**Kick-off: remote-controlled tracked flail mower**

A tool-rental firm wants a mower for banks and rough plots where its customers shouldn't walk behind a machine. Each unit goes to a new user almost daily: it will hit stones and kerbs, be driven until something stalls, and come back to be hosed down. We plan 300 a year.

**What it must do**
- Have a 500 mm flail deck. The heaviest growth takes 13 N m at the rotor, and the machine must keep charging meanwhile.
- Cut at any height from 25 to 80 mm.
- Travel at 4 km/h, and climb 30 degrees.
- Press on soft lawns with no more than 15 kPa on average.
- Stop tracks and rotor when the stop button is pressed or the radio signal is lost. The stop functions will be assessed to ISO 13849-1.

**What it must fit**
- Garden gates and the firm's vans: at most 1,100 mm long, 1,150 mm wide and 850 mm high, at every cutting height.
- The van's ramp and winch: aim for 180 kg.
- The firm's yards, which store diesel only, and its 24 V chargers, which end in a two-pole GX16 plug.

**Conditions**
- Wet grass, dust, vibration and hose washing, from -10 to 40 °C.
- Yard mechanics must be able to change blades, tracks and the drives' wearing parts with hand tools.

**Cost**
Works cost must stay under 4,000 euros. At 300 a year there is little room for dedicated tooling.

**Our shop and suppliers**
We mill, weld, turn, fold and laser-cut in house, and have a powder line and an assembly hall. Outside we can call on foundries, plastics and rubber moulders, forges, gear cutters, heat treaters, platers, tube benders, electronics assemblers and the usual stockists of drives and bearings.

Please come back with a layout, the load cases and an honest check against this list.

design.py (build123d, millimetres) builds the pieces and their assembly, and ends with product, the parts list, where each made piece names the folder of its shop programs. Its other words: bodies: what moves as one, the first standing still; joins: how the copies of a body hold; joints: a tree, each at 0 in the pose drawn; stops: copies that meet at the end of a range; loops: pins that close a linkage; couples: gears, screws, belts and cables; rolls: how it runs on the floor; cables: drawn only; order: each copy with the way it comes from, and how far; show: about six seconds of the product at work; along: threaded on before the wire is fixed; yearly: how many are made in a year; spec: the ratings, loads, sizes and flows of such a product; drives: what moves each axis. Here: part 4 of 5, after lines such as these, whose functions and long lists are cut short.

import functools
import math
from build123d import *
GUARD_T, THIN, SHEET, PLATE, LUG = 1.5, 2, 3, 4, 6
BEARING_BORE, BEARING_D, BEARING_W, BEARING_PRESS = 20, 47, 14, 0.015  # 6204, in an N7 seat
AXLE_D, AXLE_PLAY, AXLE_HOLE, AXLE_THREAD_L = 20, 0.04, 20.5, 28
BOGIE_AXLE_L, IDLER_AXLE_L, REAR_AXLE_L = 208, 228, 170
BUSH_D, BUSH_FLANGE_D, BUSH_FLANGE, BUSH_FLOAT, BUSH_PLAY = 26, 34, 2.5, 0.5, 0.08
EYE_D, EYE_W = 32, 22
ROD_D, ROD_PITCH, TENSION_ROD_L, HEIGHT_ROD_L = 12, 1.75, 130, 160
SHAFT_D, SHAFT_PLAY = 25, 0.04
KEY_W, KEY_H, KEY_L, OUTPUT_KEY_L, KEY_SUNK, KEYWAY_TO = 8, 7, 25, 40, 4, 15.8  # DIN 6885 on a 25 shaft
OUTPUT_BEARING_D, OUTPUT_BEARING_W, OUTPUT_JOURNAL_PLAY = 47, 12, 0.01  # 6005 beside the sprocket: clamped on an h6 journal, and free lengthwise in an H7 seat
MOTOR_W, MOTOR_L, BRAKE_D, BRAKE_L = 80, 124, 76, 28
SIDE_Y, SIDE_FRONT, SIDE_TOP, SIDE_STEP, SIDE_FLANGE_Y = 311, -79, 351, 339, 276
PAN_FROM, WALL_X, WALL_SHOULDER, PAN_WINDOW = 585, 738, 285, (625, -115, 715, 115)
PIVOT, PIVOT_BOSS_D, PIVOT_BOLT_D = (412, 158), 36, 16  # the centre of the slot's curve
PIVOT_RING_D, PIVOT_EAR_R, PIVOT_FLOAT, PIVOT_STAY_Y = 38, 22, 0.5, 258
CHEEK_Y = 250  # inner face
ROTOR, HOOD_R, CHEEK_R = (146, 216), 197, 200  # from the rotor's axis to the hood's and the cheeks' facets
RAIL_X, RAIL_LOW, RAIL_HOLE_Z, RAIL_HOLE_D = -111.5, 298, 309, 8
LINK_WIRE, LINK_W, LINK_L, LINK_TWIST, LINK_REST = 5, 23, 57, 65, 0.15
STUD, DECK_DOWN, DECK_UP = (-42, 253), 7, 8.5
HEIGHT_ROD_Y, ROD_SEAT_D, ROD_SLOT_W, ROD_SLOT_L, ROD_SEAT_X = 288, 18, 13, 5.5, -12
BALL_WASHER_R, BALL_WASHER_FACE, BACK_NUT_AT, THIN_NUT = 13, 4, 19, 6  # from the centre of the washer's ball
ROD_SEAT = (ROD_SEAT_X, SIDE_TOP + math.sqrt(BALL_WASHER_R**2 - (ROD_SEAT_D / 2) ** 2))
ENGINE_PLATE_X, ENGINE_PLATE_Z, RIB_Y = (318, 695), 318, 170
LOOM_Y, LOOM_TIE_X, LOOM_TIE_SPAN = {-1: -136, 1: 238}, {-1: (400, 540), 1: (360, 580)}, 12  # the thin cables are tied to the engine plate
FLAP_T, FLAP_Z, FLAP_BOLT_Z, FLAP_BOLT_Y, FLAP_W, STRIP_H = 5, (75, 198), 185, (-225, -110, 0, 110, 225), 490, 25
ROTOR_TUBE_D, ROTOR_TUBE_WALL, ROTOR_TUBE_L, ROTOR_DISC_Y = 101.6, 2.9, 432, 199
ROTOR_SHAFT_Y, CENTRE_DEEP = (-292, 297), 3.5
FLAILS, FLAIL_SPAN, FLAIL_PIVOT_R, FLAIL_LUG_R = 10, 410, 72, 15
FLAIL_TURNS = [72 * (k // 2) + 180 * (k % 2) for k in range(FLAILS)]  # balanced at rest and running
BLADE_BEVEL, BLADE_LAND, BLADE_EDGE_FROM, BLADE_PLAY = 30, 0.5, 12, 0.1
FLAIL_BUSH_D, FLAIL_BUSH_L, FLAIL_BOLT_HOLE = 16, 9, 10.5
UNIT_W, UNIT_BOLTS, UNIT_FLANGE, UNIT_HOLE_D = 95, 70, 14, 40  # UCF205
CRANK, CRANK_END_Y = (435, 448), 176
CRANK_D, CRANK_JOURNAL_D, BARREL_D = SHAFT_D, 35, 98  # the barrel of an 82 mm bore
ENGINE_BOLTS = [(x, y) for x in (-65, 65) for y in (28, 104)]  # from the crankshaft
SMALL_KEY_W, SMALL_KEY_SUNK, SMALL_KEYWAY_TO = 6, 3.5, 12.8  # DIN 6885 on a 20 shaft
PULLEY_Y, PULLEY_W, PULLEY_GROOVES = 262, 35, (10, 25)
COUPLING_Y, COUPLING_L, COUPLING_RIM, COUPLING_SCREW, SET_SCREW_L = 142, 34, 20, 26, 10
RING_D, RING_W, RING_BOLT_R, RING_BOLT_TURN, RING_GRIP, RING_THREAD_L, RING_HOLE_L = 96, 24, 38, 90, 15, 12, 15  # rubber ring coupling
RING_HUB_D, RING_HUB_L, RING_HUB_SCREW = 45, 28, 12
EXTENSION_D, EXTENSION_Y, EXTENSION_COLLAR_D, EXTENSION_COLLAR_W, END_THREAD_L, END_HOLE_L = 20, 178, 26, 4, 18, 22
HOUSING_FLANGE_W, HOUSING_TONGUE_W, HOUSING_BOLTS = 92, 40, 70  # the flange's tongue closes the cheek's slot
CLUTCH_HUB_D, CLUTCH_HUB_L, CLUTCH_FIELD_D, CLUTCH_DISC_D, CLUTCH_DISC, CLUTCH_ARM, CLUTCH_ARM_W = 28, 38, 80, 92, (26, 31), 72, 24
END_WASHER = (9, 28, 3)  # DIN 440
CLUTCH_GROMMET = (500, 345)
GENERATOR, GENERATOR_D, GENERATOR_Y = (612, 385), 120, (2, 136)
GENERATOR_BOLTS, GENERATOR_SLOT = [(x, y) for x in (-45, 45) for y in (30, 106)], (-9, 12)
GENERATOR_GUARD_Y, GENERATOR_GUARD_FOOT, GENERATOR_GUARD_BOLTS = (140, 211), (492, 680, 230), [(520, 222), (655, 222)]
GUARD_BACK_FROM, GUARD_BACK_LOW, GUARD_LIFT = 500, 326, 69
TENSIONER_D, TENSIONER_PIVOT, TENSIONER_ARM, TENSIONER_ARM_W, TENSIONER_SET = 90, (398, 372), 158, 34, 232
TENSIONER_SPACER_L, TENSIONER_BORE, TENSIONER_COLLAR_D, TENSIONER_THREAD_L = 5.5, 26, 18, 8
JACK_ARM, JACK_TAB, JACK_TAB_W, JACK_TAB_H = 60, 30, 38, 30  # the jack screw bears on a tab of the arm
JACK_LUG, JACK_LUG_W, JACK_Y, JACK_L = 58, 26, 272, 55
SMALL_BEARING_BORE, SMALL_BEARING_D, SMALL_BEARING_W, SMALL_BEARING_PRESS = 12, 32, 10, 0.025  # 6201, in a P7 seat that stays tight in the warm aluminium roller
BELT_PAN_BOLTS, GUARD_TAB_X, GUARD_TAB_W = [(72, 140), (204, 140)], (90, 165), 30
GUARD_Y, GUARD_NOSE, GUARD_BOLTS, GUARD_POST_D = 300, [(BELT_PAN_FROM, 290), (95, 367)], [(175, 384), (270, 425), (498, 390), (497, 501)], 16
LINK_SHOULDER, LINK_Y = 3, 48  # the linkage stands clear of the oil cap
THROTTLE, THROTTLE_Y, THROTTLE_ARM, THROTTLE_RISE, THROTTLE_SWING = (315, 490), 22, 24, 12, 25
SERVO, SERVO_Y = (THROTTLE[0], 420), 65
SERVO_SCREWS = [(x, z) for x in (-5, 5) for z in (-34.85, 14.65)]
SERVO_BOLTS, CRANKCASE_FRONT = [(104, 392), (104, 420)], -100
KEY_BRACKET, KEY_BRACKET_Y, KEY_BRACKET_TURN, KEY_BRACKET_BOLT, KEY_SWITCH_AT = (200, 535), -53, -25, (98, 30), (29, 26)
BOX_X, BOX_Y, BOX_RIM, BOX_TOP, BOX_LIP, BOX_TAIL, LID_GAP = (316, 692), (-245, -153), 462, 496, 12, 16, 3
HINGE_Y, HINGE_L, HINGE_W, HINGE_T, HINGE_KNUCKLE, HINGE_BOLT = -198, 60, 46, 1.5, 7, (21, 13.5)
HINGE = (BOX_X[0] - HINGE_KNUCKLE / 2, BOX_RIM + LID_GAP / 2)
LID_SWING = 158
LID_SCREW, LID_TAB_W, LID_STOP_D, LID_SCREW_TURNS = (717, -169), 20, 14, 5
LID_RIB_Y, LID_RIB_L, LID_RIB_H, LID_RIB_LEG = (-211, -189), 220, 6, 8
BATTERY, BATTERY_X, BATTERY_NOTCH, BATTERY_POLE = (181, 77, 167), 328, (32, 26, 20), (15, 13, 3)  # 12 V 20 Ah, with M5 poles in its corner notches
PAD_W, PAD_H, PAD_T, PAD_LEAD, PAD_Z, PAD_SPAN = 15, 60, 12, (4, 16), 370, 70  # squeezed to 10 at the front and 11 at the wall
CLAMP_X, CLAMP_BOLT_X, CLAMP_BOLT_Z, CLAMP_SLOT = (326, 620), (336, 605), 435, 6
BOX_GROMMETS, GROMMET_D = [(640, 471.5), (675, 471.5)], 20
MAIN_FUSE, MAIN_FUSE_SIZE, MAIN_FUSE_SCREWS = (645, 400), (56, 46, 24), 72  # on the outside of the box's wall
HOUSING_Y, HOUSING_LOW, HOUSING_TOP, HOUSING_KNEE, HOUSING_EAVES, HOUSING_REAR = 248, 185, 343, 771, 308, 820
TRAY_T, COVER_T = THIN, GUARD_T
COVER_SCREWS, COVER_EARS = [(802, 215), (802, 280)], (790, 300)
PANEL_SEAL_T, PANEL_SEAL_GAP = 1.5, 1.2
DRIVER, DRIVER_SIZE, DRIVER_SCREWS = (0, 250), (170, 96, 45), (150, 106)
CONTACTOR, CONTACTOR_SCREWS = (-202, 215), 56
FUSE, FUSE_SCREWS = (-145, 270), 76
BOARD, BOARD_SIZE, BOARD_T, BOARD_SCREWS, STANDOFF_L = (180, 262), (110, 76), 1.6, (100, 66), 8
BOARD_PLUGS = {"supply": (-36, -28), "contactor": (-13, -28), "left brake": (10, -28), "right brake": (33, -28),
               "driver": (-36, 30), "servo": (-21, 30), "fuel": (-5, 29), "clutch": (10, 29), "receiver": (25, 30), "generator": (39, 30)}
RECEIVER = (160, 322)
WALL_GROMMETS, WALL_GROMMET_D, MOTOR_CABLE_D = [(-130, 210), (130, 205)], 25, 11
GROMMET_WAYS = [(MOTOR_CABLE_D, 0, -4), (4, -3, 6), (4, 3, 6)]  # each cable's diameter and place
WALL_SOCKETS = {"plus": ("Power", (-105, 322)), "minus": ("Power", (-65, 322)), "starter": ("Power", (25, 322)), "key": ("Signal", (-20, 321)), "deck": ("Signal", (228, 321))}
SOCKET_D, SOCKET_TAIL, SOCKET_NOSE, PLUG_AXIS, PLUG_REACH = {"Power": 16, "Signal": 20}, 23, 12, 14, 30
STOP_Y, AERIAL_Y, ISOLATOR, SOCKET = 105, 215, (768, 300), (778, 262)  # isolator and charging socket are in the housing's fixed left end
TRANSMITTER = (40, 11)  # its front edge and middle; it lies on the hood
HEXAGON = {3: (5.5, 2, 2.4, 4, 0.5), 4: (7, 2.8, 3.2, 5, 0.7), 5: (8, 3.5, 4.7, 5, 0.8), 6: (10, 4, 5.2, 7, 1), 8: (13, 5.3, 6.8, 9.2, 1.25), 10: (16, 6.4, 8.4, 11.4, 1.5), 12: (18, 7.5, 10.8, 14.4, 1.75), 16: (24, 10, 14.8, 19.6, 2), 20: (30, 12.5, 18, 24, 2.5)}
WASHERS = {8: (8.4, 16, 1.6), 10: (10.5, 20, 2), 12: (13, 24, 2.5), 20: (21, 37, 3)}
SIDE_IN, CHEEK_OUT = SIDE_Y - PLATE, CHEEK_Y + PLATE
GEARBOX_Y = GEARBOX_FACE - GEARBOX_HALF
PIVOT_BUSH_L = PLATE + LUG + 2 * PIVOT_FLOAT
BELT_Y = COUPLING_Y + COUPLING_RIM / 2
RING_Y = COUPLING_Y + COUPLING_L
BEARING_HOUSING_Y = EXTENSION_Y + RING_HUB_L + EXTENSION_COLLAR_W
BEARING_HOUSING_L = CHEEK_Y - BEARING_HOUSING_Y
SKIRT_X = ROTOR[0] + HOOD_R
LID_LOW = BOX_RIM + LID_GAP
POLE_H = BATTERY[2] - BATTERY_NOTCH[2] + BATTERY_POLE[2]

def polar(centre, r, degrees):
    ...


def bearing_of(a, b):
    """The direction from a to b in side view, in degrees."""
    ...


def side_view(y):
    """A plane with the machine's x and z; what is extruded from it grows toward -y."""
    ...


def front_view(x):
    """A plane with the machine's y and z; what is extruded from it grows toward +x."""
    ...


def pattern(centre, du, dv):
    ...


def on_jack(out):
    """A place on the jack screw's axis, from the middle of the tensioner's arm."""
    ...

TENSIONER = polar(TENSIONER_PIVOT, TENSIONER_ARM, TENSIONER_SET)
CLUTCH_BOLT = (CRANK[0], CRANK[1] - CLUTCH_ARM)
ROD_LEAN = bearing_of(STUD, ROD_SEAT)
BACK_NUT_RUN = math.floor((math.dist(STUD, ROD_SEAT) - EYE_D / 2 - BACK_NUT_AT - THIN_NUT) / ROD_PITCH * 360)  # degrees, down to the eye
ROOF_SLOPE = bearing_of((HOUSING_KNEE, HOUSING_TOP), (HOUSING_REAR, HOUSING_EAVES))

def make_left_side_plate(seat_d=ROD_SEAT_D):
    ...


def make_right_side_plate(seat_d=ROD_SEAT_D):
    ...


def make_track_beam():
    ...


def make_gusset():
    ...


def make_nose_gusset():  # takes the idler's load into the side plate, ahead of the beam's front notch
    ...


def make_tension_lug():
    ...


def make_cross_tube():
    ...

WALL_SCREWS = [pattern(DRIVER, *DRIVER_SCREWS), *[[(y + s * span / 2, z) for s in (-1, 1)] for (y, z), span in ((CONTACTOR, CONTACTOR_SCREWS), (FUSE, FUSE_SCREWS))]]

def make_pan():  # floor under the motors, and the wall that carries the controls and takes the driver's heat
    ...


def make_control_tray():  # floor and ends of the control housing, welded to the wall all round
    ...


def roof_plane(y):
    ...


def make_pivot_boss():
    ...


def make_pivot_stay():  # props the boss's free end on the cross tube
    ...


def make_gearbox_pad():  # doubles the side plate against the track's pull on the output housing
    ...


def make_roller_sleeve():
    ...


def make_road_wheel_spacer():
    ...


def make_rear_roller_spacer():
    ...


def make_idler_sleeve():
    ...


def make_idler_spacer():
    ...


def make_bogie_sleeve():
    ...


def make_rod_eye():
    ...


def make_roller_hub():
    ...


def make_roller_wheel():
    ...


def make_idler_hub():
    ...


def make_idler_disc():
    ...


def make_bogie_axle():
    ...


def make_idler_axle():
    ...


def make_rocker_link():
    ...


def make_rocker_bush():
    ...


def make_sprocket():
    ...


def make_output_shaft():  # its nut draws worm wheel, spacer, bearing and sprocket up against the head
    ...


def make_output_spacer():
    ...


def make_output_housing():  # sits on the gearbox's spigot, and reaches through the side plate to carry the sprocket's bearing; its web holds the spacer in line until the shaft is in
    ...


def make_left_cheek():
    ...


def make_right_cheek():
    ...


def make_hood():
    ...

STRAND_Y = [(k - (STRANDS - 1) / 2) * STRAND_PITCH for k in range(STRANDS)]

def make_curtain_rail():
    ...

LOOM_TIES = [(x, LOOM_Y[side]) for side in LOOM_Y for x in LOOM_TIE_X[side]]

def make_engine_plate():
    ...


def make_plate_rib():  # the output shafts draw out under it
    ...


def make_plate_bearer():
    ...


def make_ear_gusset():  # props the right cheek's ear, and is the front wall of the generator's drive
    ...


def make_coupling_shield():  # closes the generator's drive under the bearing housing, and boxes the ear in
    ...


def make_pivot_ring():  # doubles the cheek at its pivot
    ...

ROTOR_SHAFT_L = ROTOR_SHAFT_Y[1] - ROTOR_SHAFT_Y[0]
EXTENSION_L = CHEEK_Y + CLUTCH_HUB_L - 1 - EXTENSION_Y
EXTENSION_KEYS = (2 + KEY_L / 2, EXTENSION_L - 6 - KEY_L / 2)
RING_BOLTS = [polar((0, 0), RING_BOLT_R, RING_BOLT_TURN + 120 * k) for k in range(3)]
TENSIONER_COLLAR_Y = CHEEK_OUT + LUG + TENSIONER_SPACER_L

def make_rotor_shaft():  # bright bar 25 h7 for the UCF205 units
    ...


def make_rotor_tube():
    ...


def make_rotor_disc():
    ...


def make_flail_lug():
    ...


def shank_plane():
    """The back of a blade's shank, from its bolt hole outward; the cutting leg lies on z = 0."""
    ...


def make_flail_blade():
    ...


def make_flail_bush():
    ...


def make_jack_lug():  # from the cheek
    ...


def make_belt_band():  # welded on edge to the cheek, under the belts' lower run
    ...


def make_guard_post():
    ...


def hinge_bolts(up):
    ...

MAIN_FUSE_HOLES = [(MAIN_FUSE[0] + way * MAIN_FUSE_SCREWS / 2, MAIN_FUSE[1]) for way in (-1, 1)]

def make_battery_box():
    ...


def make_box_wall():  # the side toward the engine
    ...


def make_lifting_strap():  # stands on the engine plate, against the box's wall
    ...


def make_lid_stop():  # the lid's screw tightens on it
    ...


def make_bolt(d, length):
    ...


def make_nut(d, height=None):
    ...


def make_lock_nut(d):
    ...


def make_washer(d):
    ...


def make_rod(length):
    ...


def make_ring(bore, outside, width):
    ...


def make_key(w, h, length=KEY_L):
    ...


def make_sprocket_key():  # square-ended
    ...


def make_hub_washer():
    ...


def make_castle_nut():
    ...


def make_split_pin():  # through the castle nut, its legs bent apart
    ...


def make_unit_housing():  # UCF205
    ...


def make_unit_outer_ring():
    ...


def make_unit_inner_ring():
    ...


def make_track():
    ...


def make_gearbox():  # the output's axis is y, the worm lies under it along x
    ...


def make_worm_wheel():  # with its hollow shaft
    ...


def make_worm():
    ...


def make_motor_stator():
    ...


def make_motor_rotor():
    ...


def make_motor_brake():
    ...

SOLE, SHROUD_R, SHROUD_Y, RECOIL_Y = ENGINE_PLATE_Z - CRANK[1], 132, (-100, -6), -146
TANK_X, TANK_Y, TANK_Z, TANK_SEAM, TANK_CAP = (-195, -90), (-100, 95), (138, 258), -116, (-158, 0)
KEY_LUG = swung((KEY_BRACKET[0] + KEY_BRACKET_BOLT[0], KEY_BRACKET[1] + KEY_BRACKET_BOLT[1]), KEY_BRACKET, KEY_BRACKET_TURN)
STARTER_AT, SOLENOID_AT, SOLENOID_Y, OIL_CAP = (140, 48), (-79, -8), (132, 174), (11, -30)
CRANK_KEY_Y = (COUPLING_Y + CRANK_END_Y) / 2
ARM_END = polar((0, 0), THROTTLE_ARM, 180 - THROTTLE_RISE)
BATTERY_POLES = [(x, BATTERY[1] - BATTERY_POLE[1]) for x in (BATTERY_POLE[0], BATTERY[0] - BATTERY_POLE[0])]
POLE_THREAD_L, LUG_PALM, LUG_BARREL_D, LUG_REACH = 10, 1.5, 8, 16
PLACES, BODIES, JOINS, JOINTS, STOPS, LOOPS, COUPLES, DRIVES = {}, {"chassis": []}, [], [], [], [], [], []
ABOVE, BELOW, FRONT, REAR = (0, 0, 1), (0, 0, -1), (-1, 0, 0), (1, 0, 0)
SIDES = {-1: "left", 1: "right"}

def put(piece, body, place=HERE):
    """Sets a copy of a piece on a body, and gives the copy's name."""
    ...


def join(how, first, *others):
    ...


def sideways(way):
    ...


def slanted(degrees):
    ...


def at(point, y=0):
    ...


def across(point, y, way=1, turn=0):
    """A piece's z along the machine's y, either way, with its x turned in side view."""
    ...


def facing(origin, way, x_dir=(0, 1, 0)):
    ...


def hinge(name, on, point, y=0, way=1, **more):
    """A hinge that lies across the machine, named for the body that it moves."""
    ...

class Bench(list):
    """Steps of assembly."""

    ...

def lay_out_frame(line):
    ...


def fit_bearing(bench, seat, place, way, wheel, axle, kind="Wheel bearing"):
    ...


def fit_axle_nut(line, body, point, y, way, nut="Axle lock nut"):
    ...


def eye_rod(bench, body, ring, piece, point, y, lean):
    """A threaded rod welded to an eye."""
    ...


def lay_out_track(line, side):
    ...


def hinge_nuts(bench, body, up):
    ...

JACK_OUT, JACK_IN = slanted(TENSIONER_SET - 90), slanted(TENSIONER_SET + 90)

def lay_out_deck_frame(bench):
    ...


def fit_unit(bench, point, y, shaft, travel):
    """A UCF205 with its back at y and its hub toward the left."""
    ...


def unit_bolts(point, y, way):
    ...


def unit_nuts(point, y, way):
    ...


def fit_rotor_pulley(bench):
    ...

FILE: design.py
def lay_out_rotor(deck):
    bench, hang = Bench(), shank_plane().location.inverse()
    shaft = bench.first(put("Rotor shaft", "rotor", across(ROTOR, ROTOR_SHAFT_Y[0])))
    discs = [bench.fit(sideways(way), 120, put("Rotor disc", "rotor", across(ROTOR, way * ROTOR_DISC_Y, way))) for way in SIDES]
    tube = bench.fit(sideways(1), ROTOR_SHAFT_L, put("Rotor tube", "rotor", across(ROTOR, 0)))
    join("weld", shaft, *discs)
    join("weld", tube, *discs)
    hinge("rotor", "deck", ROTOR)
    stations = [(FLAIL_SPAN * (k / (FLAILS - 1) - 0.5), turn) for k, turn in enumerate(FLAIL_TURNS)]
    for y, turn in stations:  # the welded rotor is then balanced by spots of weld on its discs, which aren't drawn
        lugs = [put("Flail lug", "rotor", across(ROTOR, y + way * FLAIL_BUSH_L / 2, way, turn)) for way in SIDES]
        bench.fit(slanted(turn), 60, *lugs)
        join("weld", tube, *lugs)
    for k, (y, turn) in enumerate(stations):
        name, pivot, out = f"flail {k + 1}", polar(ROTOR, FLAIL_PIVOT_R, turn), slanted(turn)
        pair, inward = Bench(), 1 if y < 0 else -1
        pair.first(put("Flail bush", "rotor", across(pivot, y - FLAIL_BUSH_L / 2)))
        for way in SIDES:
            pair.fit(sideways(way), 15, put("Flail blade", name, across(pivot, y + way * BLADE_PLAY, way, turn) * hang))
        bench.fit(out, 60, bench.group(name, pair))
        bench.fit(sideways(-inward), 40, put("Bolt M10x35", "rotor", across(pivot, y - inward * (FLAIL_BUSH_L / 2 + LUG), -inward, turn)))
        bench.fit(sideways(inward), 16, put("Lock nut M10", "rotor", across(pivot, y + inward * (FLAIL_BUSH_L / 2 + LUG), inward, turn)))
        hinge(name, "rotor", pivot, y, slack=True)
    fit_unit(bench, ROTOR, CHEEK_Y, "rotor", 100)
    for nut, corner in zip(unit_nuts(ROTOR, CHEEK_Y - UNIT_FLANGE, -1), pattern(ROTOR, 1, 1)):
        bench.fit(slanted(bearing_of(ROTOR, corner)), 30, nut)
    deck.fit(BELOW, 330, deck.group("rotor", bench))
    deck.fit(sideways(1), 40, *unit_bolts(ROTOR, CHEEK_OUT, 1))
    fit_unit(deck, ROTOR, -CHEEK_OUT, "rotor", 60)
    deck.fit(BELOW, 200, *unit_nuts(ROTOR, -CHEEK_Y, 1)[::2])
    deck.fit(FRONT, 20, *[f"Lock nut M10-{len(PLACES['Lock nut M10']) - k}" for k in (0, 2)])
    deck.fit(sideways(-1), 40, *unit_bolts(ROTOR, -CHEEK_OUT - UNIT_FLANGE, -1))
    deck.fit(sideways(1), 60, put("Belt pan", "deck"))
    deck.fit(sideways(1), 20, *[put("Bolt M6x10", "deck", across(p, CHEEK_OUT + THIN)) for p in BELT_PAN_BOLTS])
    return fit_rotor_pulley(deck)


def lay_out_guards(deck):
    deck.fit(REAR, 20, put("Rear flap", "deck", front_view(SKIRT_X).location))
    deck.fit(REAR, 20, put("Flap strip", "deck", front_view(SKIRT_X + FLAP_T).location))
    deck.fit(FRONT, 25, *[put("Bolt M6x20", "deck", facing((SKIRT_X - THIN, y, FLAP_BOLT_Z), FRONT)) for y in FLAP_BOLT_Y])
    deck.fit(REAR, 20, *[put("Lock nut M6", "deck", facing((SKIRT_X + FLAP_T + SHEET, y, FLAP_BOLT_Z), REAR)) for y in FLAP_BOLT_Y])
    upper = (RAIL_X + SHEET / 2, RAIL_HOLE_Z - (RAIL_HOLE_D - LINK_WIRE) / 2 + LINK_REST)
    lower = (upper[0], upper[1] - LINK_L + 2 * LINK_WIRE + LINK_REST)
    links = []
    for k, y in enumerate(STRAND_Y):
        top, bottom = f"upper link {k + 1}", f"lower link {k + 1}"
        links.append(put("Curtain link", top, Pos(*at(upper, y))))
        links.append(put("Curtain link", bottom, Pos(*at(lower, y)) * Rot(0, 0, LINK_TWIST)))
        hinge(top, "deck", upper, y, slack=True)
        hinge(bottom, top, lower, y, slack=True)
    for tier in (links[::2], links[1::2]):  # each link is hooked in by its screw gate
        deck.in_place("opened", *tier)


def lay_out_lid(deck, box, stop):
    bench, pin = Bench(), Pos(*at(HINGE, HINGE_Y))
    bolts = lambda steps, body, up: steps.fit(FRONT, 15, *[put("Hinge bolt", body, facing((BOX_X[0] - HINGE_T, y, z), FRONT)) for y, z in hinge_bolts(up)])
    gasket = deck.fit(ABOVE, 60, put("Lid gasket", "deck", Pos(0, 0, BOX_RIM)))
    join("glue", box, gasket)
    lid = bench.first(put("Box lid", "lid"))
    ribs = [put("Lid rib", "lid", side_view(y + PLATE / 2).location) for y in LID_RIB_Y]
    bench.fit(BELOW, 40, *ribs)
    join("weld", lid, *ribs, *hinge_nuts(bench, "lid", 1))
    bench.fit(FRONT, 20, put("Hinge moving leaf", "lid", pin), put("Hinge fixed leaf", "deck", pin))
    upper = bolts(bench, "lid", 1)
    deck.fit(ABOVE, 80, deck.group("lid", bench))
    STOPS.extend([{"joint": "lid", "at": 0, "between": [lid, stop]}, {"joint": "lid", "at": LID_SWING, "between": [upper, bolts(deck, "deck", -1)]}])
    seat, out = [*LID_SCREW, LID_LOW + THIN], 360 * LID_SCREW_TURNS
    deck.fit(ABOVE, 20, put("Bolt M6x12", "lid screw", Pos(*seat)))
    JOINTS.append({"name": "lid screw", "type": "screw", "on": "deck", "moves": "lid screw", "at": seat, "axis": ABOVE, "pitch": HEXAGON[6][4], "range": [0, out], "comes_out": True})
    hinge("lid", "deck", HINGE, HINGE_Y, -1, range=[0, LID_SWING], after={"lid screw": out}, holds_by="hand")


def pole(battery, end):
    x, y = BATTERY_POLES[end]
    return Pos(BATTERY_X + battery * BATTERY[0] + x, BOX_Y[0] + THIN + y, ENGINE_PLATE_Z + POLE_H)


MINUS_LUG, PLUS_LUG = pole(0, 0) * Rot(0, 0, 52), pole(1, 1) * Rot(0, 0, 90)


def lay_out_batteries(deck):
    join("snap", "Box wall-1", *[deck.fit(sideways(1), 15, put("Box grommet", "deck", across(p, BOX_Y[1]))) for p in BOX_GROMMETS])
    join("snap", "Right cheek-1", deck.fit(sideways(1), 15, put("Cheek grommet", "deck", across(CLUTCH_GROMMET, CHEEK_OUT))))
    deck.fit(sideways(1), 40, put("Main fuse", "deck", across(MAIN_FUSE, BOX_Y[1])))
    deck.fit(sideways(1), 20, *[put("Screw M5x10", "deck", across(p, BOX_Y[1] + 3)) for p in MAIN_FUSE_HOLES])
    join("glue", "Battery box-1", deck.fit(ABOVE, 170, put("Battery pad", "deck", facing((BOX_X[0] + THIN, BOX_Y[0] + THIN + BATTERY[1] / 2, PAD_Z), sideways(-1), REAR))))
    for k in range(2):
        pads = [put("Battery pad", "deck", facing((BATTERY_X + (k + 0.5) * BATTERY[0] + way * PAD_SPAN / 2, BOX_Y[1] - THIN, PAD_Z), FRONT, sideways(-1))) for way in SIDES]
        deck.fit(ABOVE, 170, *pads)
        join("glue", "Box wall-1", *pads)
        deck.fit(ABOVE, 200, put("Battery", "deck", Pos(BATTERY_X + k * BATTERY[0], BOX_Y[0] + THIN, ENGINE_PLATE_Z)))
    bench, inside = Bench(), BOX_Y[1] - 2 * THIN
    clamp = bench.first(put("Battery clamp", "deck"))
    nuts = [put("Weld nut M6", "deck", across((x, CLAMP_BOLT_Z), inside, -1)) for x in CLAMP_BOLT_X]
    bench.fit(sideways(-1), 15, *nuts)
    join("weld", clamp, *nuts)
    deck.fit(ABOVE, 90, deck.group("battery clamp", bench))
    deck.fit(sideways(1), 20, *[put("Bolt M6x10", "deck", across((x, CLAMP_BOLT_Z), BOX_Y[1])) for x in CLAMP_BOLT_X])
    deck.fit(ABOVE, 40, put("Battery link", "deck", pole(0, 1) * Pos(BATTERY_POLE[0], 0, 0)), *[put("Cable lug", "deck", lug) for lug in (PLUS_LUG, MINUS_LUG)])
    deck.fit(ABOVE, 40, *[put("Screw M5x8", "deck", pole(k, end) * Pos(0, 0, LUG_PALM)) for k in range(2) for end in range(2)])


ENGINE_PARTS = ("Engine block", "Engine shroud", "Engine tank", "Engine air cleaner", "Engine intake", "Engine intake cover", "Engine silencer", "Engine starter",
                "Engine governor plate", "Engine knob", "Engine oil cap", "Engine stop solenoid", "Engine fuel cock", "Engine fuel hose", "Engine decompressor")
KEY_PLACE = across(KEY_BRACKET, KEY_BRACKET_Y, -1, KEY_BRACKET_TURN)
SWITCH_PLACE = KEY_PLACE * facing((SHEET, *KEY_SWITCH_AT), FRONT)


def lay_out_throttle(engine):
    bench, servo = Bench(), Pos(*at(SERVO, SERVO_Y))
    bench.first(put("Servo bracket", "deck"))
    case, horn = put("Servo", "deck", servo), put("Servo horn", "servo", servo)
    bench.fit(sideways(-1), 40, case, horn)
    for piece, y, way in (("Screw M3x10", SERVO_Y - 2.5, -1), ("Lock nut M3", SERVO_Y + THIN, 1)):
        bench.fit(sideways(way), 12, *[put(piece, "deck", across((SERVO[0] + x, SERVO[1] + z), y, way)) for x, z in SERVO_SCREWS])
    low, high = [(p[0] + ARM_END[0], p[1] + ARM_END[1]) for p in (SERVO, THROTTLE)]
    bench.fit(sideways(-1), 10, put("Throttle link", "throttle link", across(low, LINK_Y - (LINK_SHOULDER - THIN) / 2, -1)))
    bench.fit(sideways(-1), 10, put("Link screw", "servo", across(low, LINK_Y, -1)))
    engine.fit(BELOW, 190, engine.group("throttle servo", bench))
    engine.fit(FRONT, 14, *[put("Bolt M6x12", "deck", facing((CRANK[0] + CRANKCASE_FRONT - THIN, y, z), FRONT)) for y, z in SERVO_BOLTS])
    engine.fit(sideways(-1), 8, put("Link screw", "throttle", across(high, LINK_Y, -1)))
    hinge("servo", "deck", SERVO, LINK_Y, -1, range=[0, THROTTLE_SWING])
    hinge("throttle link", "servo", low, LINK_Y, -1)
    hinge("throttle", "deck", THROTTLE, THROTTLE_Y, -1)
    LOOPS.append({"between": ["throttle link", "throttle"], "at": at(high, LINK_Y), "axis": sideways(1)})
    DRIVES.append({"joint": "servo", "by": [case, horn], "rated": 0.7, "peak": 2, "speed": 360})


def shaft_key(y):
    return put("Coupling key", "crankshaft", across(CRANK, y) * Pos(EXTENSION_D / 2 - SMALL_KEY_SUNK, 0, 0))


def shaft_screw(y, d):
    return put("Set screw", "crankshaft", Pos(CRANK[0], y, CRANK[1] + d / 2 + SET_SCREW_L))


def lay_out_extension(engine):
    engine.fit(REAR, 15, put("Pulley key", "crankshaft", across(CRANK, CRANK_KEY_Y) * Pos(CRANK_D / 2 - KEY_SUNK, 0, 0)))
    coupling = engine.fit(sideways(1), 60, put("Coupling", "crankshaft", across(CRANK, COUPLING_Y)))
    engine.fit(ABOVE, 50, shaft_screw(COUPLING_Y + COUPLING_SCREW, CRANK_D))
    ring = across(CRANK, RING_Y)
    engine.fit(sideways(1), 40, put("Coupling ring", "crankshaft", ring), put("Coupling hub", "crankshaft", across(CRANK, EXTENSION_Y)))
    engine.fit(sideways(1), 40, *[put("Cap screw", "crankshaft", ring * Pos(*p, RING_GRIP)) for p in RING_BOLTS])
    bench, middle = Bench(), BEARING_HOUSING_Y + BEARING_HOUSING_L / 2
    housing = bench.first(put("Bearing housing", "deck", across(CRANK, middle)))
    flange = bench.fit(sideways(1), 20, put("Housing flange", "deck", across(CRANK, CHEEK_Y, -1)))
    nuts = [put("Weld nut M8", "deck", across(p, CHEEK_Y - LUG, -1)) for p in pattern(CRANK, HOUSING_BOLTS, HOUSING_BOLTS)]
    bench.fit(sideways(-1), 15, *nuts)
    join("weld", flange, housing, *nuts)
    for way in SIDES:
        if way > 0:
            bench.fit(sideways(way), BEARING_HOUSING_L, put("Housing sleeve", "crankshaft", across(CRANK, BEARING_HOUSING_Y + BEARING_W)))
        fit_bearing(bench, housing, across(CRANK, middle + way * (BEARING_HOUSING_L / 2 - BEARING_W), way), way, "deck", "crankshaft", "Shaft bearing")
    shaft = bench.fit(sideways(-1), EXTENSION_L, put("Extension shaft", "crankshaft", across(CRANK, EXTENSION_Y)))
    join("press", shaft, "Shaft bearing inner ring-1", "Shaft bearing inner ring-2")  # with the far inner ring on the press's table
    bench.fit(REAR, 15, shaft_key(EXTENSION_Y + EXTENSION_KEYS[0]))
    engine.fit(sideways(1), 40, engine.group("extension shaft", bench))
    engine.fit(ABOVE, 50, shaft_screw(EXTENSION_Y + RING_HUB_SCREW, EXTENSION_D))
    return coupling


def lay_out_engine(deck):
    bench, middle = Bench(), Pos(*at(CRANK))
    bench.first(*[put(piece, "deck", middle) for piece in ENGINE_PARTS], put("Engine recoil starter", "deck", across(CRANK, SHROUD_Y[0] - 3, -1)),
                put("Engine tank cap", "deck", middle * Pos(*TANK_CAP, TANK_Z[1] + 18)), put("Engine crankshaft", "crankshaft", across(CRANK, 0)),
                put("Engine throttle lever", "throttle", Pos(*at(THROTTLE, THROTTLE_Y))))
    hinge("crankshaft", "deck", CRANK)
    # The engine carries the heaviest cut and the generator's full output together; the generator is off only while the engine is started.
    # If the rotor chokes, the board slows the tracks below 3300 rpm, and lets the clutch go below 2400.
    DRIVES.append({"joint": "crankshaft", "by": ["Engine block-1", "Engine crankshaft-1"], "rated": 14.5, "peak": 16.5, "speed": 21600})
    lay_out_throttle(bench)
    switch, out = Bench(), slanted(180 + KEY_BRACKET_TURN)
    switch.first(put("Key bracket", "deck", KEY_PLACE))
    switch.fit(slanted(KEY_BRACKET_TURN), 130, put("Key switch", "deck", SWITCH_PLACE))
    bezel = switch.fit(out, 40, put("Key switch bezel", "deck", SWITCH_PLACE))
    switch.fit(out, 20, put("Starter key", "deck", SWITCH_PLACE))
    join("tie", bezel, switch.in_place("tied", put("Cable tie", "deck", SWITCH_PLACE * Location((0, 0, SHEET + 0.5), (0, 0, 42)))))
    bench.fit(out, 100, bench.group("key switch", switch))
    bench.fit(sideways(-1), 14, put("Bolt M8x12", "deck", across(KEY_LUG, KEY_BRACKET_Y - SHEET, -1)))
    coupling = lay_out_extension(bench)
    deck.fit(ABOVE, 220, deck.group("engine", bench))
    under = ENGINE_PLATE_Z - PLATE
    deck.fit(BELOW, 70, *[put("Washer M10", "deck", facing((CRANK[0] + x, y, under), BELOW)) for x, y in ENGINE_BOLTS])
    deck.fit(BELOW, 90, *[put("Bolt M10x25", "deck", facing((CRANK[0] + x, y, under - WASHERS[10][2]), BELOW)) for x, y in ENGINE_BOLTS])
    deck.fit(sideways(1), 30, *[put("Bolt M8x20", "deck", across(p, CHEEK_OUT)) for p in pattern(CRANK, HOUSING_BOLTS, HOUSING_BOLTS)])
    pulley = put("Generator rotor", "generator", across(GENERATOR, 0))
    deck.fit(REAR, 160, put("Generator", "deck", Pos(*at(GENERATOR))), pulley)
    deck.fit(BELOW, 20, *[put("Washer M8", "deck", facing((GENERATOR[0] + x, y, under), BELOW)) for x, y in GENERATOR_BOLTS])
    deck.fit(BELOW, 30, *[put("Bolt M8x20", "deck", facing((GENERATOR[0] + x, y, under - WASHERS[8][2]), BELOW)) for x, y in GENERATOR_BOLTS])
    hinge("generator", "deck", GENERATOR)
    belt = deck.in_place("opened", put("Generator belt", "deck", Pos(0, BELT_Y)))  # a belt of links, closed round the shaft; drawn smooth
    COUPLES.append({"follows": "generator", "drive": "crankshaft", "between": [pulley, coupling], "belt": belt})
    bench = Bench()
    join("weld", bench.first(put("Generator guard", "deck")), bench.fit(sideways(-1), 20, put("Guard back", "deck", side_view(GENERATOR_GUARD_Y[0]).location)))
    deck.lead([(0, 0, GUARD_LIFT), (330, 0, 0)], deck.group("generator guard", bench))
    deck.fit(ABOVE, 20, *[put("Bolt M6x12", "deck", Pos(x, y, ENGINE_PLATE_Z + GUARD_T)) for x, y in GENERATOR_GUARD_BOLTS])
    ties = [put("Loom tie", "deck", Pos(x, y, ENGINE_PLATE_Z)) for x, y in LOOM_TIES]
    deck.in_place("tied", *ties)
    join("tie", "Engine plate-1", *ties)


def lay_out_tensioner(deck):
    """The jack screw swings the arm down to tension the belts; then its lock nut and the pivot bolt are tightened."""
    bench, second = Bench(), TENSIONER_COLLAR_Y + SMALL_BEARING_W + TENSIONER_SPACER_L
    roller = bench.first(put("Tensioner roller", "tensioner", across(TENSIONER, PULLEY_Y)))
    fit_bearing(bench, roller, across(TENSIONER, TENSIONER_COLLAR_Y), -1, "tensioner", "deck", "Tensioner bearing")
    bench.fit(sideways(1), 40, put("Tensioner spacer", "deck", across(TENSIONER, TENSIONER_COLLAR_Y + SMALL_BEARING_W)))
    fit_bearing(bench, roller, across(TENSIONER, second), 1, "tensioner", "deck", "Tensioner bearing")
    swing = Bench()
    arm = swing.first(put("Tensioner arm", "deck", across(TENSIONER_PIVOT, CHEEK_OUT, 1, TENSIONER_SET)))
    join("weld", arm, swing.fit(sideways(1), 20, put("Tensioner axle", "deck", across(TENSIONER, CHEEK_OUT + LUG))))
    swing.fit(sideways(1), 60, swing.group("tensioner roller", bench))
    swing.fit(sideways(1), 20, put("Roller nut", "deck", across(TENSIONER, second + SMALL_BEARING_W)))
    deck.fit(sideways(1), 60, deck.group("tensioner", swing))
    deck.fit(sideways(1), 20, put("Washer M12", "deck", across(TENSIONER_PIVOT, CHEEK_OUT + LUG)))
    deck.fit(sideways(1), 40, put("Bolt M12x25", "deck", across(TENSIONER_PIVOT, CHEEK_OUT + LUG + WASHERS[12][2])))
    hinge("tensioner", "deck", TENSIONER, PULLEY_Y)
    return roller

def lay_out_rotor_drive(line, rotor_pulley, roller):
    line.fit(JACK_OUT, 20, put("Jack nut", "deck", facing(at(on_jack(JACK_LUG + LUG), JACK_Y), JACK_OUT)))
    line.fit(JACK_OUT, JACK_L, put("Jack screw", "deck", facing(at(on_jack(JACK_TAB + JACK_L), JACK_Y), JACK_OUT)))
    clutch = across(CRANK, CHEEK_Y)
    line.fit(REAR, 15, shaft_key(EXTENSION_Y + EXTENSION_KEYS[1]))
    pulley = line.fit(sideways(1), 60, put("Engine pulley", "crankshaft", clutch), put("Clutch rotor", "crankshaft", clutch), put("Clutch field", "deck", clutch))
    line.fit(sideways(1), 30, put("Bolt M8x20", "deck", across(CLUTCH_BOLT, CHEEK_OUT + LUG)))
    line.fit(sideways(1), 20, put("End washer", "crankshaft", clutch * Pos(0, 0, CLUTCH_HUB_L)))
    line.fit(sideways(1), 30, put("Bolt M8x20", "crankshaft", clutch * Pos(0, 0, CLUTCH_HUB_L + END_WASHER[2])))
    belts = [line.in_place("wound", put("Rotor belt", "deck", Pos(0, PULLEY_Y + y))) for y in PULLEY_GROOVES]
    for name, wheel in (("rotor", rotor_pulley), ("tensioner", roller)):
        COUPLES.append({"follows": name, "drive": "crankshaft", "between": [wheel, pulley], "belt": belts[0]})
    line.fit(ABOVE, 420, put("Belt guard", "deck"))
    line.fit(sideways(1), 20, *[put("Bolt M8x12", "deck", across(p, GUARD_Y + GUARD_T)) for p in GUARD_BOLTS])


def lay_out_height(line, side):
    """The deck hangs on a rod at each front corner, and a stud clamps it to the side plate."""
    name, y, inward = SIDES[side], side * HEIGHT_ROD_Y, sideways(-side)
    rod, seat, nut, back_nut = [f"{name} {part}" for part in ("height rod", "rod seat", "height nut", "back nut")]
    up, down, bench = slanted(ROD_LEAN), slanted(ROD_LEAN + 180), Bench()
    on_rod = lambda below, way: facing(at(polar(ROD_SEAT, -below, ROD_LEAN), y), way)
    flange = side * (CHEEK_OUT + PIVOT_FLOAT - PIVOT_BUSH_L - BUSH_FLANGE)
    line.fit(inward, 25, put("Pivot bush", "chassis", across(PIVOT, flange, side)))
    line.fit(inward, 55, put("Bolt M16x45", "chassis", across(PIVOT, flange, -side)))
    screw = eye_rod(bench, rod, "Height eye", "Height rod", STUD, y, ROD_LEAN)
    bench.fit(inward, 30, put("Eye sleeve", "deck", across(STUD, y - EYE_W / 2)))
    bench.fit(up, 100, put("Back nut", back_nut, on_rod(BACK_NUT_AT, down)))
    line.lead([tuple(90 * v for v in down), (-160, 0, 0)], line.group(rod, bench))
    upper = line.fit(up, 80, put("Height nut", nut, on_rod(BALL_WASHER_FACE, up)), put("Ball washer", seat, on_rod(0, up)))
    line.fit(FRONT, 120, put("Stud spacer", "deck", across(STUD, side * CHEEK_OUT, side)))
    collar = line.fit(FRONT, 120, put("Stud collar", "deck", across(STUD, y + side * EYE_W / 2, side)))
    stud = line.fit(inward, 100, put("Clamp stud", "deck", across(STUD, side * CHEEK_Y, -side)))
    fit_axle_nut(line, "deck", STUD, side * SIDE_Y, side, "Clamp nut")
    hinge(rod, "deck", STUD, y)
    JOINTS.append({"name": seat, "type": "slide", "on": rod, "moves": seat, "at": at(ROD_SEAT, y), "axis": up})
    JOINTS.append({"name": nut, "type": "hinge", "on": seat, "moves": nut, "at": at(ROD_SEAT, y), "axis": up})
    JOINTS.append({"name": back_nut, "type": "screw", "on": rod, "moves": back_nut, "at": at(ROD_SEAT, y), "axis": down, "pitch": ROD_PITCH, "range": [0, BACK_NUT_RUN]})
    LOOPS.append({"between": ["chassis", seat], "type": "ball", "at": at(ROD_SEAT, y), "axis": up})
    COUPLES.append({"follows": nut, "drive": seat, "ratio": 360 / ROD_PITCH, "between": [upper, screw]})
    return stud, collar


def on_wall(point, out=0):
    return facing((WALL_X + out, *point), REAR)


def fit_panel_part(bench, piece, place, t):
    out = tuple(Plane(place).z_dir)
    bench.fit(out, 20, put(f"{piece} seal", "chassis", place))
    bench.fit(out, 60, put(piece, "chassis", place * Pos(0, 0, PANEL_SEAL_GAP)))
    bench.fit(tuple(-v for v in out), 40, put(f"{piece} nut", "chassis", place * Pos(0, 0, -t)))


def wall_socket(point):
    return facing((WALL_X - SHEET, *point), FRONT)


def lay_out_sockets(line):
    for kind, point in WALL_SOCKETS.values():
        fit_panel_part(line, f"{kind} socket", wall_socket(point), SHEET)
    for piece, point in (("Isolator", ISOLATOR), ("Charging socket", SOCKET)):
        fit_panel_part(line, piece, across(point, -HOUSING_Y, -1), TRAY_T)


def lay_out_controls(line):
    join("snap", "Pan-1", *[line.fit(REAR, 100, put("Motor grommet", "chassis", on_wall(p))) for p in WALL_GROMMETS])
    for kind, point in WALL_SOCKETS.values():  # with these five pulled, the deck comes out with all its wiring
        line.lead([(-SOCKET_NOSE, 0, 0), (0, 0, 200)], put(f"{kind} plug", "chassis", wall_socket(point) * Pos(0, 0, PANEL_SEAL_GAP)))
    for piece, point, flange, screws in zip(("Motor driver", "Contactor", "Fuse block"), (DRIVER, CONTACTOR, FUSE), (3, 2, 3), WALL_SCREWS):
        line.fit(REAR, 100, put(piece, "chassis", on_wall(point)))
        line.fit(REAR, 100, *[put("Screw M5x12", "chassis", on_wall(p, flange)) for p in screws])
    corners = pattern(BOARD, *BOARD_SCREWS)
    line.fit(REAR, 100, *[put("Standoff", "chassis", on_wall(p)) for p in corners])
    line.fit(REAR, 100, put("Control board", "chassis", on_wall(BOARD, STANDOFF_L)))
    line.fit(REAR, 100, *[put("Screw M3x6", "chassis", on_wall(p, STANDOFF_L + BOARD_T)) for p in corners])
    join("glue", "Pan-1", line.fit(REAR, 100, put("Receiver", "chassis", on_wall(RECEIVER))))  # by a pad of double-sided foam tape
    bench = Bench()
    join("glue", bench.first(put("Control cover", "chassis")), bench.fit(FRONT, 100, put("Cover seal", "chassis")))
    for piece, y in (("Stop button", STOP_Y), ("Aerial", AERIAL_Y)):
        fit_panel_part(bench, piece, roof_plane(y).location, COVER_T)
    line.fit(slanted(45), 160, line.group("control cover", bench))
    for side in SIDES:
        line.fit(sideways(side), 20, *[put("Screw M5x10", "chassis", across(p, side * (HOUSING_Y + COVER_T), side)) for p in COVER_SCREWS])


def lay_out():
    line, deck = Bench(), Bench()
    lay_out_frame(line)
    for side in SIDES:
        lay_out_track(line, side)
    box, lid_stop = lay_out_deck_frame(deck)
    rotor_pulley = lay_out_rotor(deck)
    lay_out_guards(deck)
    lay_out_batteries(deck)
    lay_out_lid(deck, box, lid_stop)
    lay_out_engine(deck)
    roller = lay_out_tensioner(deck)
    lay_out_sockets(line)
    line.lead([(0, 0, 33), (-850, 0, 0)], line.group("deck", deck))  # held high, so that the side plate's flange passes between band and tensioner
    stud, collar = [lay_out_height(line, side) for side in SIDES][0]
    hinge("deck", "chassis", PIVOT, range=[-DECK_DOWN, DECK_UP], after={f"{name} back nut": BACK_NUT_RUN for name in SIDES.values()}, holds_by=[collar, "Left side plate-1"])
    STOPS.extend({"joint": "deck", "at": end, "between": [stud, "Left side plate-1"]} for end in (-DECK_DOWN, DECK_UP))
    lay_out_rotor_drive(line, rotor_pulley, roller)
    lay_out_controls(line)
    join("rests", line.fit(ABOVE, 60, put("Transmitter", "deck", Pos(*TRANSMITTER, ROTOR[1] + HOOD_R))), "Hood-1")
    return line


ORDER = lay_out()


# ---------------------------------------------------------------- cables
LEFT, RIGHT = sideways(-1), sideways(1)
PLUG_X = WALL_X + STANDOFF_L + BOARD_T + 9


def cable(d, colour, deck=(), chassis=()):
    """Points on the deck, then on the chassis. A fourth entry is the cable's direction; without it, the cable runs on smoothly."""
    points = [("deck", p) for p in deck] + [("chassis", p) for p in chassis]
    places = [Vector(p[:3]) for _, p in points]
    chords = [(b - a).normalized() for a, b in zip(places, places[1:])]
    ways = [Vector(p[3]) if len(p) > 3 else a + b for (_, p), a, b in zip(points, chords[:1] + chords, chords + chords[-1:])]
    return {"d": d, "finish": f"{colour} rubber", "through": [[body, [round(v, 1) for v in place], [round(v, 2) for v in way.normalized()]] for (body, _), place, way in zip(points, places, ways)]}


def through_wall(k, way):
    """By one way of a grommet in the wall, which grips the cable."""
    (y, z), (_, dy, dz) = WALL_GROMMETS[k], GROMMET_WAYS[way]
    return [(x, y + dy, z + dz, REAR) for x in (WALL_X - SHEET - 4, WALL_X + 4)]


def to_the_wall(d, colour, deck, socket, dy=0):
    """A bight between the deck and its plug gives slack for the deck's whole swing."""
    x, (y, z) = WALL_X - SHEET - PANEL_SEAL_GAP - PLUG_AXIS, WALL_SOCKETS[socket][1]
    bight = [p for p in ((630, y + dy + 8, z + 85), (676, y + dy + 2, z + 110)) if p[0] > deck[-1][0] + 20]
    return cable(d, colour, deck + bight, [(x, y + dy, z + PLUG_REACH + 2 * d, BELOW), (x, y + dy, z + PLUG_REACH, BELOW)])


def behind(socket, way, dy=0):
    """At a wall socket's terminals, inside the housing."""
    y, z = WALL_SOCKETS[socket][1]
    return (WALL_X - SHEET - PANEL_SEAL_GAP + SOCKET_TAIL, y + dy, z, way)


def under_the_roof(y, deep, dy=0):
    return (*roof_plane(y + dy).from_local_coords((0, 0, PANEL_SEAL_GAP - deep)), slanted(ROOF_SLOPE - 90))


def plug(name):
    return (PLUG_X, BOARD[0] + BOARD_PLUGS[name][0], BOARD[1] + BOARD_PLUGS[name][1], FRONT)


def from_lug(lug):
    return (*(lug * Pos(LUG_REACH, 0, LUG_BARREL_D / 2)).position, tuple(Plane(lug).x_dir))


def out_of_the_box(k, slant=0):
    x, z = BOX_GROMMETS[k]
    return (x, BOX_Y[1] - THIN / 2, z, (slant, 1, 0))


def along_the_plate(side, dy):
    return [(x, LOOM_Y[side] + dy, ENGINE_PLATE_Z + 2, REAR) for x in LOOM_TIE_X[side]]


def fuse_way(dy, top):
    """The block's terminals, on its top and bottom faces."""
    return (WALL_X + 20, FUSE[0] + dy, FUSE[1] + (12 if top else -12))


def main_fuse_way(dx, dz=None):
    """The holder's terminals: the batteries' on its top, the others on its face."""
    (x, z), (_, high, deep) = MAIN_FUSE, MAIN_FUSE_SIZE
    return (x + dx, BOX_Y[1] + deep / 2, z + high / 2, BELOW) if dz is None else (x + dx, BOX_Y[1] + deep, z + dz, RIGHT)


def motor_cables(side):
    k, motor, driver = (side + 1) // 2, side * (GEARBOX_Y - MOTOR_W / 2), side * DRIVER_SIZE[0] / 2
    inward, y, z = sideways(-side), *WALL_GROMMETS[k]
    onward = [(786, y + 10, 205), (800, -60, 198), (800, 130, 198), (790, 184, 222), plug("left brake")] if side < 0 else [(772, 156, 207), (784, 200, 222), plug("right brake")]
    return [cable(MOTOR_CABLE_D, "black", chassis=[(650, motor, 190, inward), (674, side * 156, 196), *through_wall(k, 0), (777, driver + side * 10, 208, inward), (777, driver, 208, inward)]),
            cable(4, "grey", chassis=[(680, motor, 198, inward), (692, side * 160, 206), *through_wall(k, 2 - k), (760, driver, z + 12, inward)]),
            cable(4, "black", chassis=[(708, side * (GEARBOX_Y - BRAKE_D / 2), 172, inward), (706, side * 165, 192), *through_wall(k, 1 + k), *onward])]


def key_lead(dy):
    start = (SWITCH_PLACE * Pos(0, dy, -38)).position
    return [(*start, slanted(KEY_BRACKET_TURN)), (284, -104 + dy / 3, 524 - dy / 2), (312 + dy / 2, -108, 480), (316 + dy / 2, -112, 400), (334, -126 + dy / 2, 345), (366, -135 + dy / 2, 323), *along_the_plate(-1, dy / 2)]


MAIN_IN, MAIN_OUT = [(WALL_X + 26, CONTACTOR[0] + dy, CONTACTOR[1] + 44) for dy in (-12, 12)]
ISOLATOR_Y, SOCKET_Y = [deep - HOUSING_Y - PANEL_SEAL_GAP for deep in (30, 14)]
DRIVER_TOP, DRIVER_END = DRIVER[1] + DRIVER_SIZE[1] / 2, DRIVER_SIZE[0] / 2
STARTER_STUD = (CRANK[0] + STARTER_AT[0] + 48, 97, CRANK[1] + STARTER_AT[1] + 28)
BEHIND_ENGINE = lambda dy: [(338 - dy, 228 + dy, 322), *along_the_plate(1, dy), (612, 240 + dy, 345)]
WALL_GAP, HEAVY = BOX_Y[1] - 8.5, 7.5
CABLES = [
    # On the deck: batteries, generator and the starter's return meet at the main fuse's holder
    cable(HEAVY, "red", [from_lug(PLUS_LUG), out_of_the_box(1), (673, -133, 456), main_fuse_way(17)]),
    cable(HEAVY, "black", [from_lug(MINUS_LUG), *[(x, WALL_GAP, BOX_GROMMETS[0][1], REAR) for x in (365, 385, 440, 500, 560, 610, 628)], out_of_the_box(0, 0.9), (648, -134, 456), main_fuse_way(-10)]),
    cable(4.5, "red", [main_fuse_way(12, -13), (652, -70, 385), (GENERATOR[0] + 28, GENERATOR_Y[0] - 10, GENERATOR[1], RIGHT)]),
    cable(4.5, "black", [main_fuse_way(-18, -13), (618, -70, 396), (GENERATOR[0], GENERATOR_Y[0] - 10, GENERATOR[1] + 28, RIGHT)]),
    cable(HEAVY, "black", [main_fuse_way(-19, 10), (630, -70, 430), (648, 20, 466), (644, 92, 482), (CRANK[0] + STARTER_AT[0] + 37, 110, CRANK[1] + STARTER_AT[1] - 6, FRONT)]),
    cable(2.5, "yellow", key_lead(-5) + [(590, -124, 350), (604, -100, 430), (614, -45, 500), (CRANK[0] + STARTER_AT[0] + 42, 10, CRANK[1] + STARTER_AT[1] + 24, RIGHT)]),
    # From the deck to the five plugs
    to_the_wall(HEAVY, "red", [main_fuse_way(17, 10), (683, -87, 437), (723, -91, 427)], "plus"),
    to_the_wall(HEAVY, "black", [main_fuse_way(-1, 10), (648, -92, 416)], "minus"),
    to_the_wall(HEAVY, "red", [(*STARTER_STUD, RIGHT), (656, 128, 516), (710, 80, 484), (730, 30, 444)], "starter"),
    *[to_the_wall(2.5, colour, key_lead(dy) + [(585, -112 + dy, 335), (600, -50 + dy, 368)], "key", dy - 5) for colour, dy in (("red", 5), ("black", 0))],
    to_the_wall(3, "grey", [(GENERATOR[0] + 20, GENERATOR_Y[0], GENERATOR[1] + 20, LEFT), (646, -16, 420)], "key", 4),
    to_the_wall(3, "orange", [(SERVO[0], SERVO_Y + 26.7, SERVO[1] - 22, RIGHT), (316, 130, 375), (322, 190, 335), *BEHIND_ENGINE(3.5)], "deck", 4),
    to_the_wall(3, "black", [(CRANK[0] + SOLENOID_AT[0], SOLENOID_Y[1], CRANK[1] + SOLENOID_AT[1], RIGHT), (346, 192, 405), (334, 204, 345), *BEHIND_ENGINE(-3.5)], "deck", -4),
    to_the_wall(3, "blue", [(*at(polar(CRANK, CLUTCH_FIELD_D / 2, -62), CHEEK_OUT + 4), slanted(-62)), (478, CHEEK_OUT + 5, 370), (*at(CLUTCH_GROMMET, CHEEK_Y + PLATE / 2), (0.5, -1, -0.4)),
                            (516, 241, 330), along_the_plate(1, 0)[1], (612, 240, 345)], "deck"),
    # In the housing: the main rail
    cable(HEAVY, "red", chassis=[behind("plus", REAR), (780, -128, 316), (772, -180, 306), (ISOLATOR[0], ISOLATOR_Y, ISOLATOR[1] + 3, LEFT)]),
    cable(HEAVY, "red", chassis=[(ISOLATOR[0], ISOLATOR_Y - 5, ISOLATOR[1] - 10.5, BELOW), (*MAIN_IN, BELOW)]),
    cable(HEAVY, "red", chassis=[(*MAIN_OUT, ABOVE), (778, -168, 284), (778, -112, 286), (768, -DRIVER_END, 284, RIGHT)]),
    cable(HEAVY, "black", chassis=[behind("minus", REAR), (781, -30, 327, (-0.3, 1.1, 0.2)), (772, 1, DRIVER_TOP, BELOW)]),
    cable(HEAVY, "red", chassis=[(772, 75, DRIVER_TOP, ABOVE), (779, 55, 321, (0.3, -1, 0.1)), behind("starter", FRONT)]),
    cable(2.5, "red", chassis=[behind("plus", REAR, -4), (764, -118, 306), (*fuse_way(23, True), BELOW)]),
    cable(2.5, "red", chassis=[(ISOLATOR[0] - 6, ISOLATOR_Y, ISOLATOR[1] - 5, RIGHT), (758, -184, 298), (*fuse_way(-23, True), BELOW)]),
    cable(2.5, "red", chassis=[(SOCKET[0], SOCKET_Y, SOCKET[1] + 3, RIGHT), (786, -190, 262), (778, -150, 244), (*fuse_way(8, False), ABOVE)]),
    cable(2.5, "black", chassis=[(SOCKET[0], SOCKET_Y, SOCKET[1] - 3, RIGHT), (790, -190, 254), (786, -125, 240), (768, -DRIVER_END, 246, RIGHT)]),
    # The stop button's leads and the aerial's hang in loops, so that the cover can be lifted and then unplugged
    cable(2.5, "yellow", chassis=[under_the_roof(STOP_Y, 36, 4), (770, 110, 276), (790, 100, 250), (806, 40, 226), (804, -90, 228), (772, -150, 236), (*fuse_way(-8, False), ABOVE)]),
    cable(2.5, "yellow", chassis=[under_the_roof(STOP_Y, 36, -4), (772, 100, 278), (798, 92, 262), (808, 40, 240), (804, -10, 280), (780, -22, 316), behind("key", FRONT, -3)]),
    cable(1.5, "black", chassis=[under_the_roof(AERIAL_Y, 10), (786, 214, 304), (800, 210, 262), (806, 186, 234), (802, 166, 270), (776, 170, 320), (WALL_X + 14, RECEIVER[0] + 14, RECEIVER[1] + 4, FRONT)]),
    # To the board
    cable(2.5, "red", chassis=[behind("key", REAR), (782, -14, 310), (794, 20, 270), (794, 90, 240), (775, 140, 236), plug("supply")]),
    cable(2.5, "black", chassis=[(768, DRIVER_END, 232, RIGHT), (774, 128, 230), plug("supply")]),
    cable(3, "grey", chassis=[behind("key", REAR, 3), (786, -6, 314), (798, 50, 298), (802, 120, 286), (784, 206, 286), plug("generator")]),
    *[cable(3, colour, chassis=[behind("deck", REAR, dy), (772, 222 + dy, 316), (780, BOARD[0] + BOARD_PLUGS[name][0] + 14, 304 + dy), plug(name)])
      for colour, name, dy in (("orange", "servo", 3), ("black", "fuel", 0), ("blue", "clutch", -3))],
    cable(4, "black", chassis=[(WALL_X + 43, CONTACTOR[0], CONTACTOR[1], REAR), (802, -180, 208), (806, -100, 207), (806, 110, 208), (786, 160, 226), plug("contactor")]),
    cable(3, "grey", chassis=[(768, DRIVER_END, 266, RIGHT), (778, 125, 270), (774, 143, 288), plug("driver")]),
    cable(3, "grey", chassis=[(WALL_X + 14, RECEIVER[0], RECEIVER[1], REAR), (772, 176, 318), (774, 198, 302), plug("receiver")]),
    *motor_cables(-1), *motor_cables(1),
]


def copies(piece, shape):
    return [place * shape for place in PLACES[piece]]


if __name__ == "__main__":
    assembly = Compound(children=[
        *copies("Pan", make_pan()),  # Pan
        *copies("Cross tube", make_cross_tube()),  # Cross tube
        *copies("Control tray", make_control_tray()),  # Control tray
        *copies("Weld nut M5", make_nut(5)),  # Weld nut M5
        *copies("Left side plate", make_left_side_plate()),  # Left side plate
        *copies("Track beam", make_track_beam()),  # Track beam
        *copies("Gusset", make_gusset()),  # Gusset
        *copies("Nose gusset", make_nose_gusset()),  # Nose gusset
        *copies("Tension lug", make_tension_lug()),  # Tension lug
        *copies("Pivot boss", make_pivot_boss()),  # Pivot boss
        *copies("Pivot stay", make_pivot_stay()),  # Pivot stay
        *copies("Gearbox pad", make_gearbox_pad()),  # Gearbox pad
        *copies("Right side plate", make_right_side_plate()),  # Right side plate
        *copies("Bogie sleeve", make_bogie_sleeve()),  # Bogie sleeve
        *copies("Roller hub", make_roller_hub()),  # Roller hub
        *copies("Roller wheel", make_roller_wheel()),  # Roller wheel
        *copies("Wheel bearing outer ring", make_ring(28.8, BEARING_D, BEARING_W)),  # Wheel bearing outer ring
        *copies("Wheel bearing inner ring", make_ring(BEARING_BORE, 28.6, BEARING_W)),  # Wheel bearing inner ring
        *copies("Roller sleeve", make_roller_sleeve()),  # Roller sleeve
        *copies("Road wheel spacer", make_road_wheel_spacer()),  # Road wheel spacer
        *copies("Rocker link", make_rocker_link()),  # Rocker link
        *copies("Rocker bush", make_rocker_bush()),  # Rocker bush
        *copies("Bogie axle", make_bogie_axle()),  # Bogie axle
        *copies("Washer M20", make_washer(20)),  # Washer M20
        *copies("Axle lock nut", make_lock_nut(AXLE_D)),  # Axle lock nut
        *copies("Rear roller spacer", make_rear_roller_spacer()),  # Rear roller spacer
        *copies("Rear axle", make_bolt(AXLE_D, REAR_AXLE_L)),  # Rear axle
        *copies("Idler hub", make_idler_hub()),  # Idler hub
        *copies("Idler disc", make_idler_disc()),  # Idler disc
        *copies("Idler sleeve", make_idler_sleeve()),  # Idler sleeve
        *copies("Idler spacer", make_idler_spacer()),  # Idler spacer
        *copies("Rod eye", make_rod_eye()),  # Rod eye
        *copies("Tension rod", make_rod(TENSION_ROD_L)),  # Tension rod
        *copies("Adjusting nut", make_nut(ROD_D)),  # Adjusting nut
        *copies("Idler axle", make_idler_axle()),  # Idler axle
        *copies("Clamp nut", make_nut(AXLE_D)),  # Clamp nut
        *copies("Gearbox", make_gearbox()),  # Gearbox
        *copies("Worm wheel", make_worm_wheel()),  # Worm wheel
        *copies("Worm", make_worm()),  # Worm
        *copies("Motor stator", make_motor_stator()),  # Motor stator
        *copies("Motor rotor", make_motor_rotor()),  # Motor rotor
        *copies("Motor brake", make_motor_brake()),  # Motor brake
        *copies("Bolt M8x20", make_bolt(8, 20)),  # Bolt M8x20
        *copies("Bolt M8x30", make_bolt(8, 30)),  # Bolt M8x30
        *copies("Output housing", make_output_housing()),  # Output housing
        *copies("Output spacer", make_output_spacer()),  # Output spacer
        *copies("Output bearing outer ring", make_ring(32.2, OUTPUT_BEARING_D, OUTPUT_BEARING_W)),  # Output bearing outer ring
        *copies("Output bearing inner ring", make_ring(SHAFT_D, 32, OUTPUT_BEARING_W)),  # Output bearing inner ring
        *copies("Sprocket", make_sprocket()),  # Sprocket
        *copies("Output shaft", make_output_shaft()),  # Output shaft
        *copies("Output key", make_key(KEY_W, KEY_H, OUTPUT_KEY_L)),  # Output key
        *copies("Sprocket key", make_sprocket_key()),  # Sprocket key
        *copies("Hub washer", make_hub_washer()),  # Hub washer
        *copies("Castle nut", make_castle_nut()),  # Castle nut
        *copies("Split pin", make_split_pin()),  # Split pin
        *copies("Track", make_track()),  # Track
        *copies("Hood", make_hood()),  # Hood
        *copies("Plate rib", make_plate_rib()),  # Plate rib
        *copies("Plate bearer", make_plate_bearer()),  # Plate bearer
        *copies("Engine plate", make_engine_plate()),  # Engine plate
        *copies("Curtain rail", make_curtain_rail()),  # Curtain rail
        *copies("Left cheek", make_left_cheek()),  # Left cheek
        *copies("Pivot ring", make_pivot_ring()),  # Pivot ring
        *copies("Right cheek", make_right_cheek()),  # Right cheek
        *copies("Guard post", make_guard_post()),  # Guard post
        *copies("Belt band", make_belt_band()),  # Belt band
        *copies("Jack lug", make_jack_lug()),  # Jack lug
        *copies("Weld nut M10", make_nut(10)),  # Weld nut M10
        *copies("Weld nut M12", make_nut(12)),  # Weld nut M12
        *copies("Weld nut M8", make_nut(8)),  # Weld nut M8
        *copies("Ear gusset", make_ear_gusset()),  # Ear gusset
        *copies("Coupling shield", make_coupling_shield()),  # Coupling shield
        *copies("Weld nut M6", make_nut(6)),  # Weld nut M6
        *copies("Battery box", make_battery_box()),  # Battery box
        *copies("Box wall", make_box_wall()),  # Box wall
        *copies("Lifting strap", make_lifting_strap()),  # Lifting strap
        *copies("Lid stop", make_lid_stop()),  # Lid stop
        *copies("Rotor shaft", make_rotor_shaft()),  # Rotor shaft
        *copies("Rotor disc", make_rotor_disc()),  # Rotor disc
        *copies("Rotor tube", make_rotor_tube()),  # Rotor tube
        *copies("Flail lug", make_flail_lug()),  # Flail lug
        *copies("Flail bush", make_flail_bush()),  # Flail bush
        *copies("Flail blade", make_flail_blade()),  # Flail blade
        *copies("Bolt M10x35", make_bolt(10, 35)),  # Bolt M10x35
        *copies("Lock nut M10", make_lock_nut(10)),  # Lock nut M10
        *copies("Bearing unit", make_unit_housing()),  # Bearing unit
        *copies("Bearing unit outer ring", make_unit_outer_ring()),  # Bearing unit outer ring
        *copies("Bearing unit inner ring", make_unit_inner_ring()),  # Bearing unit inner ring
        *copies("Bolt M10x30", make_bolt(10, 30)),  # Bolt M10x30
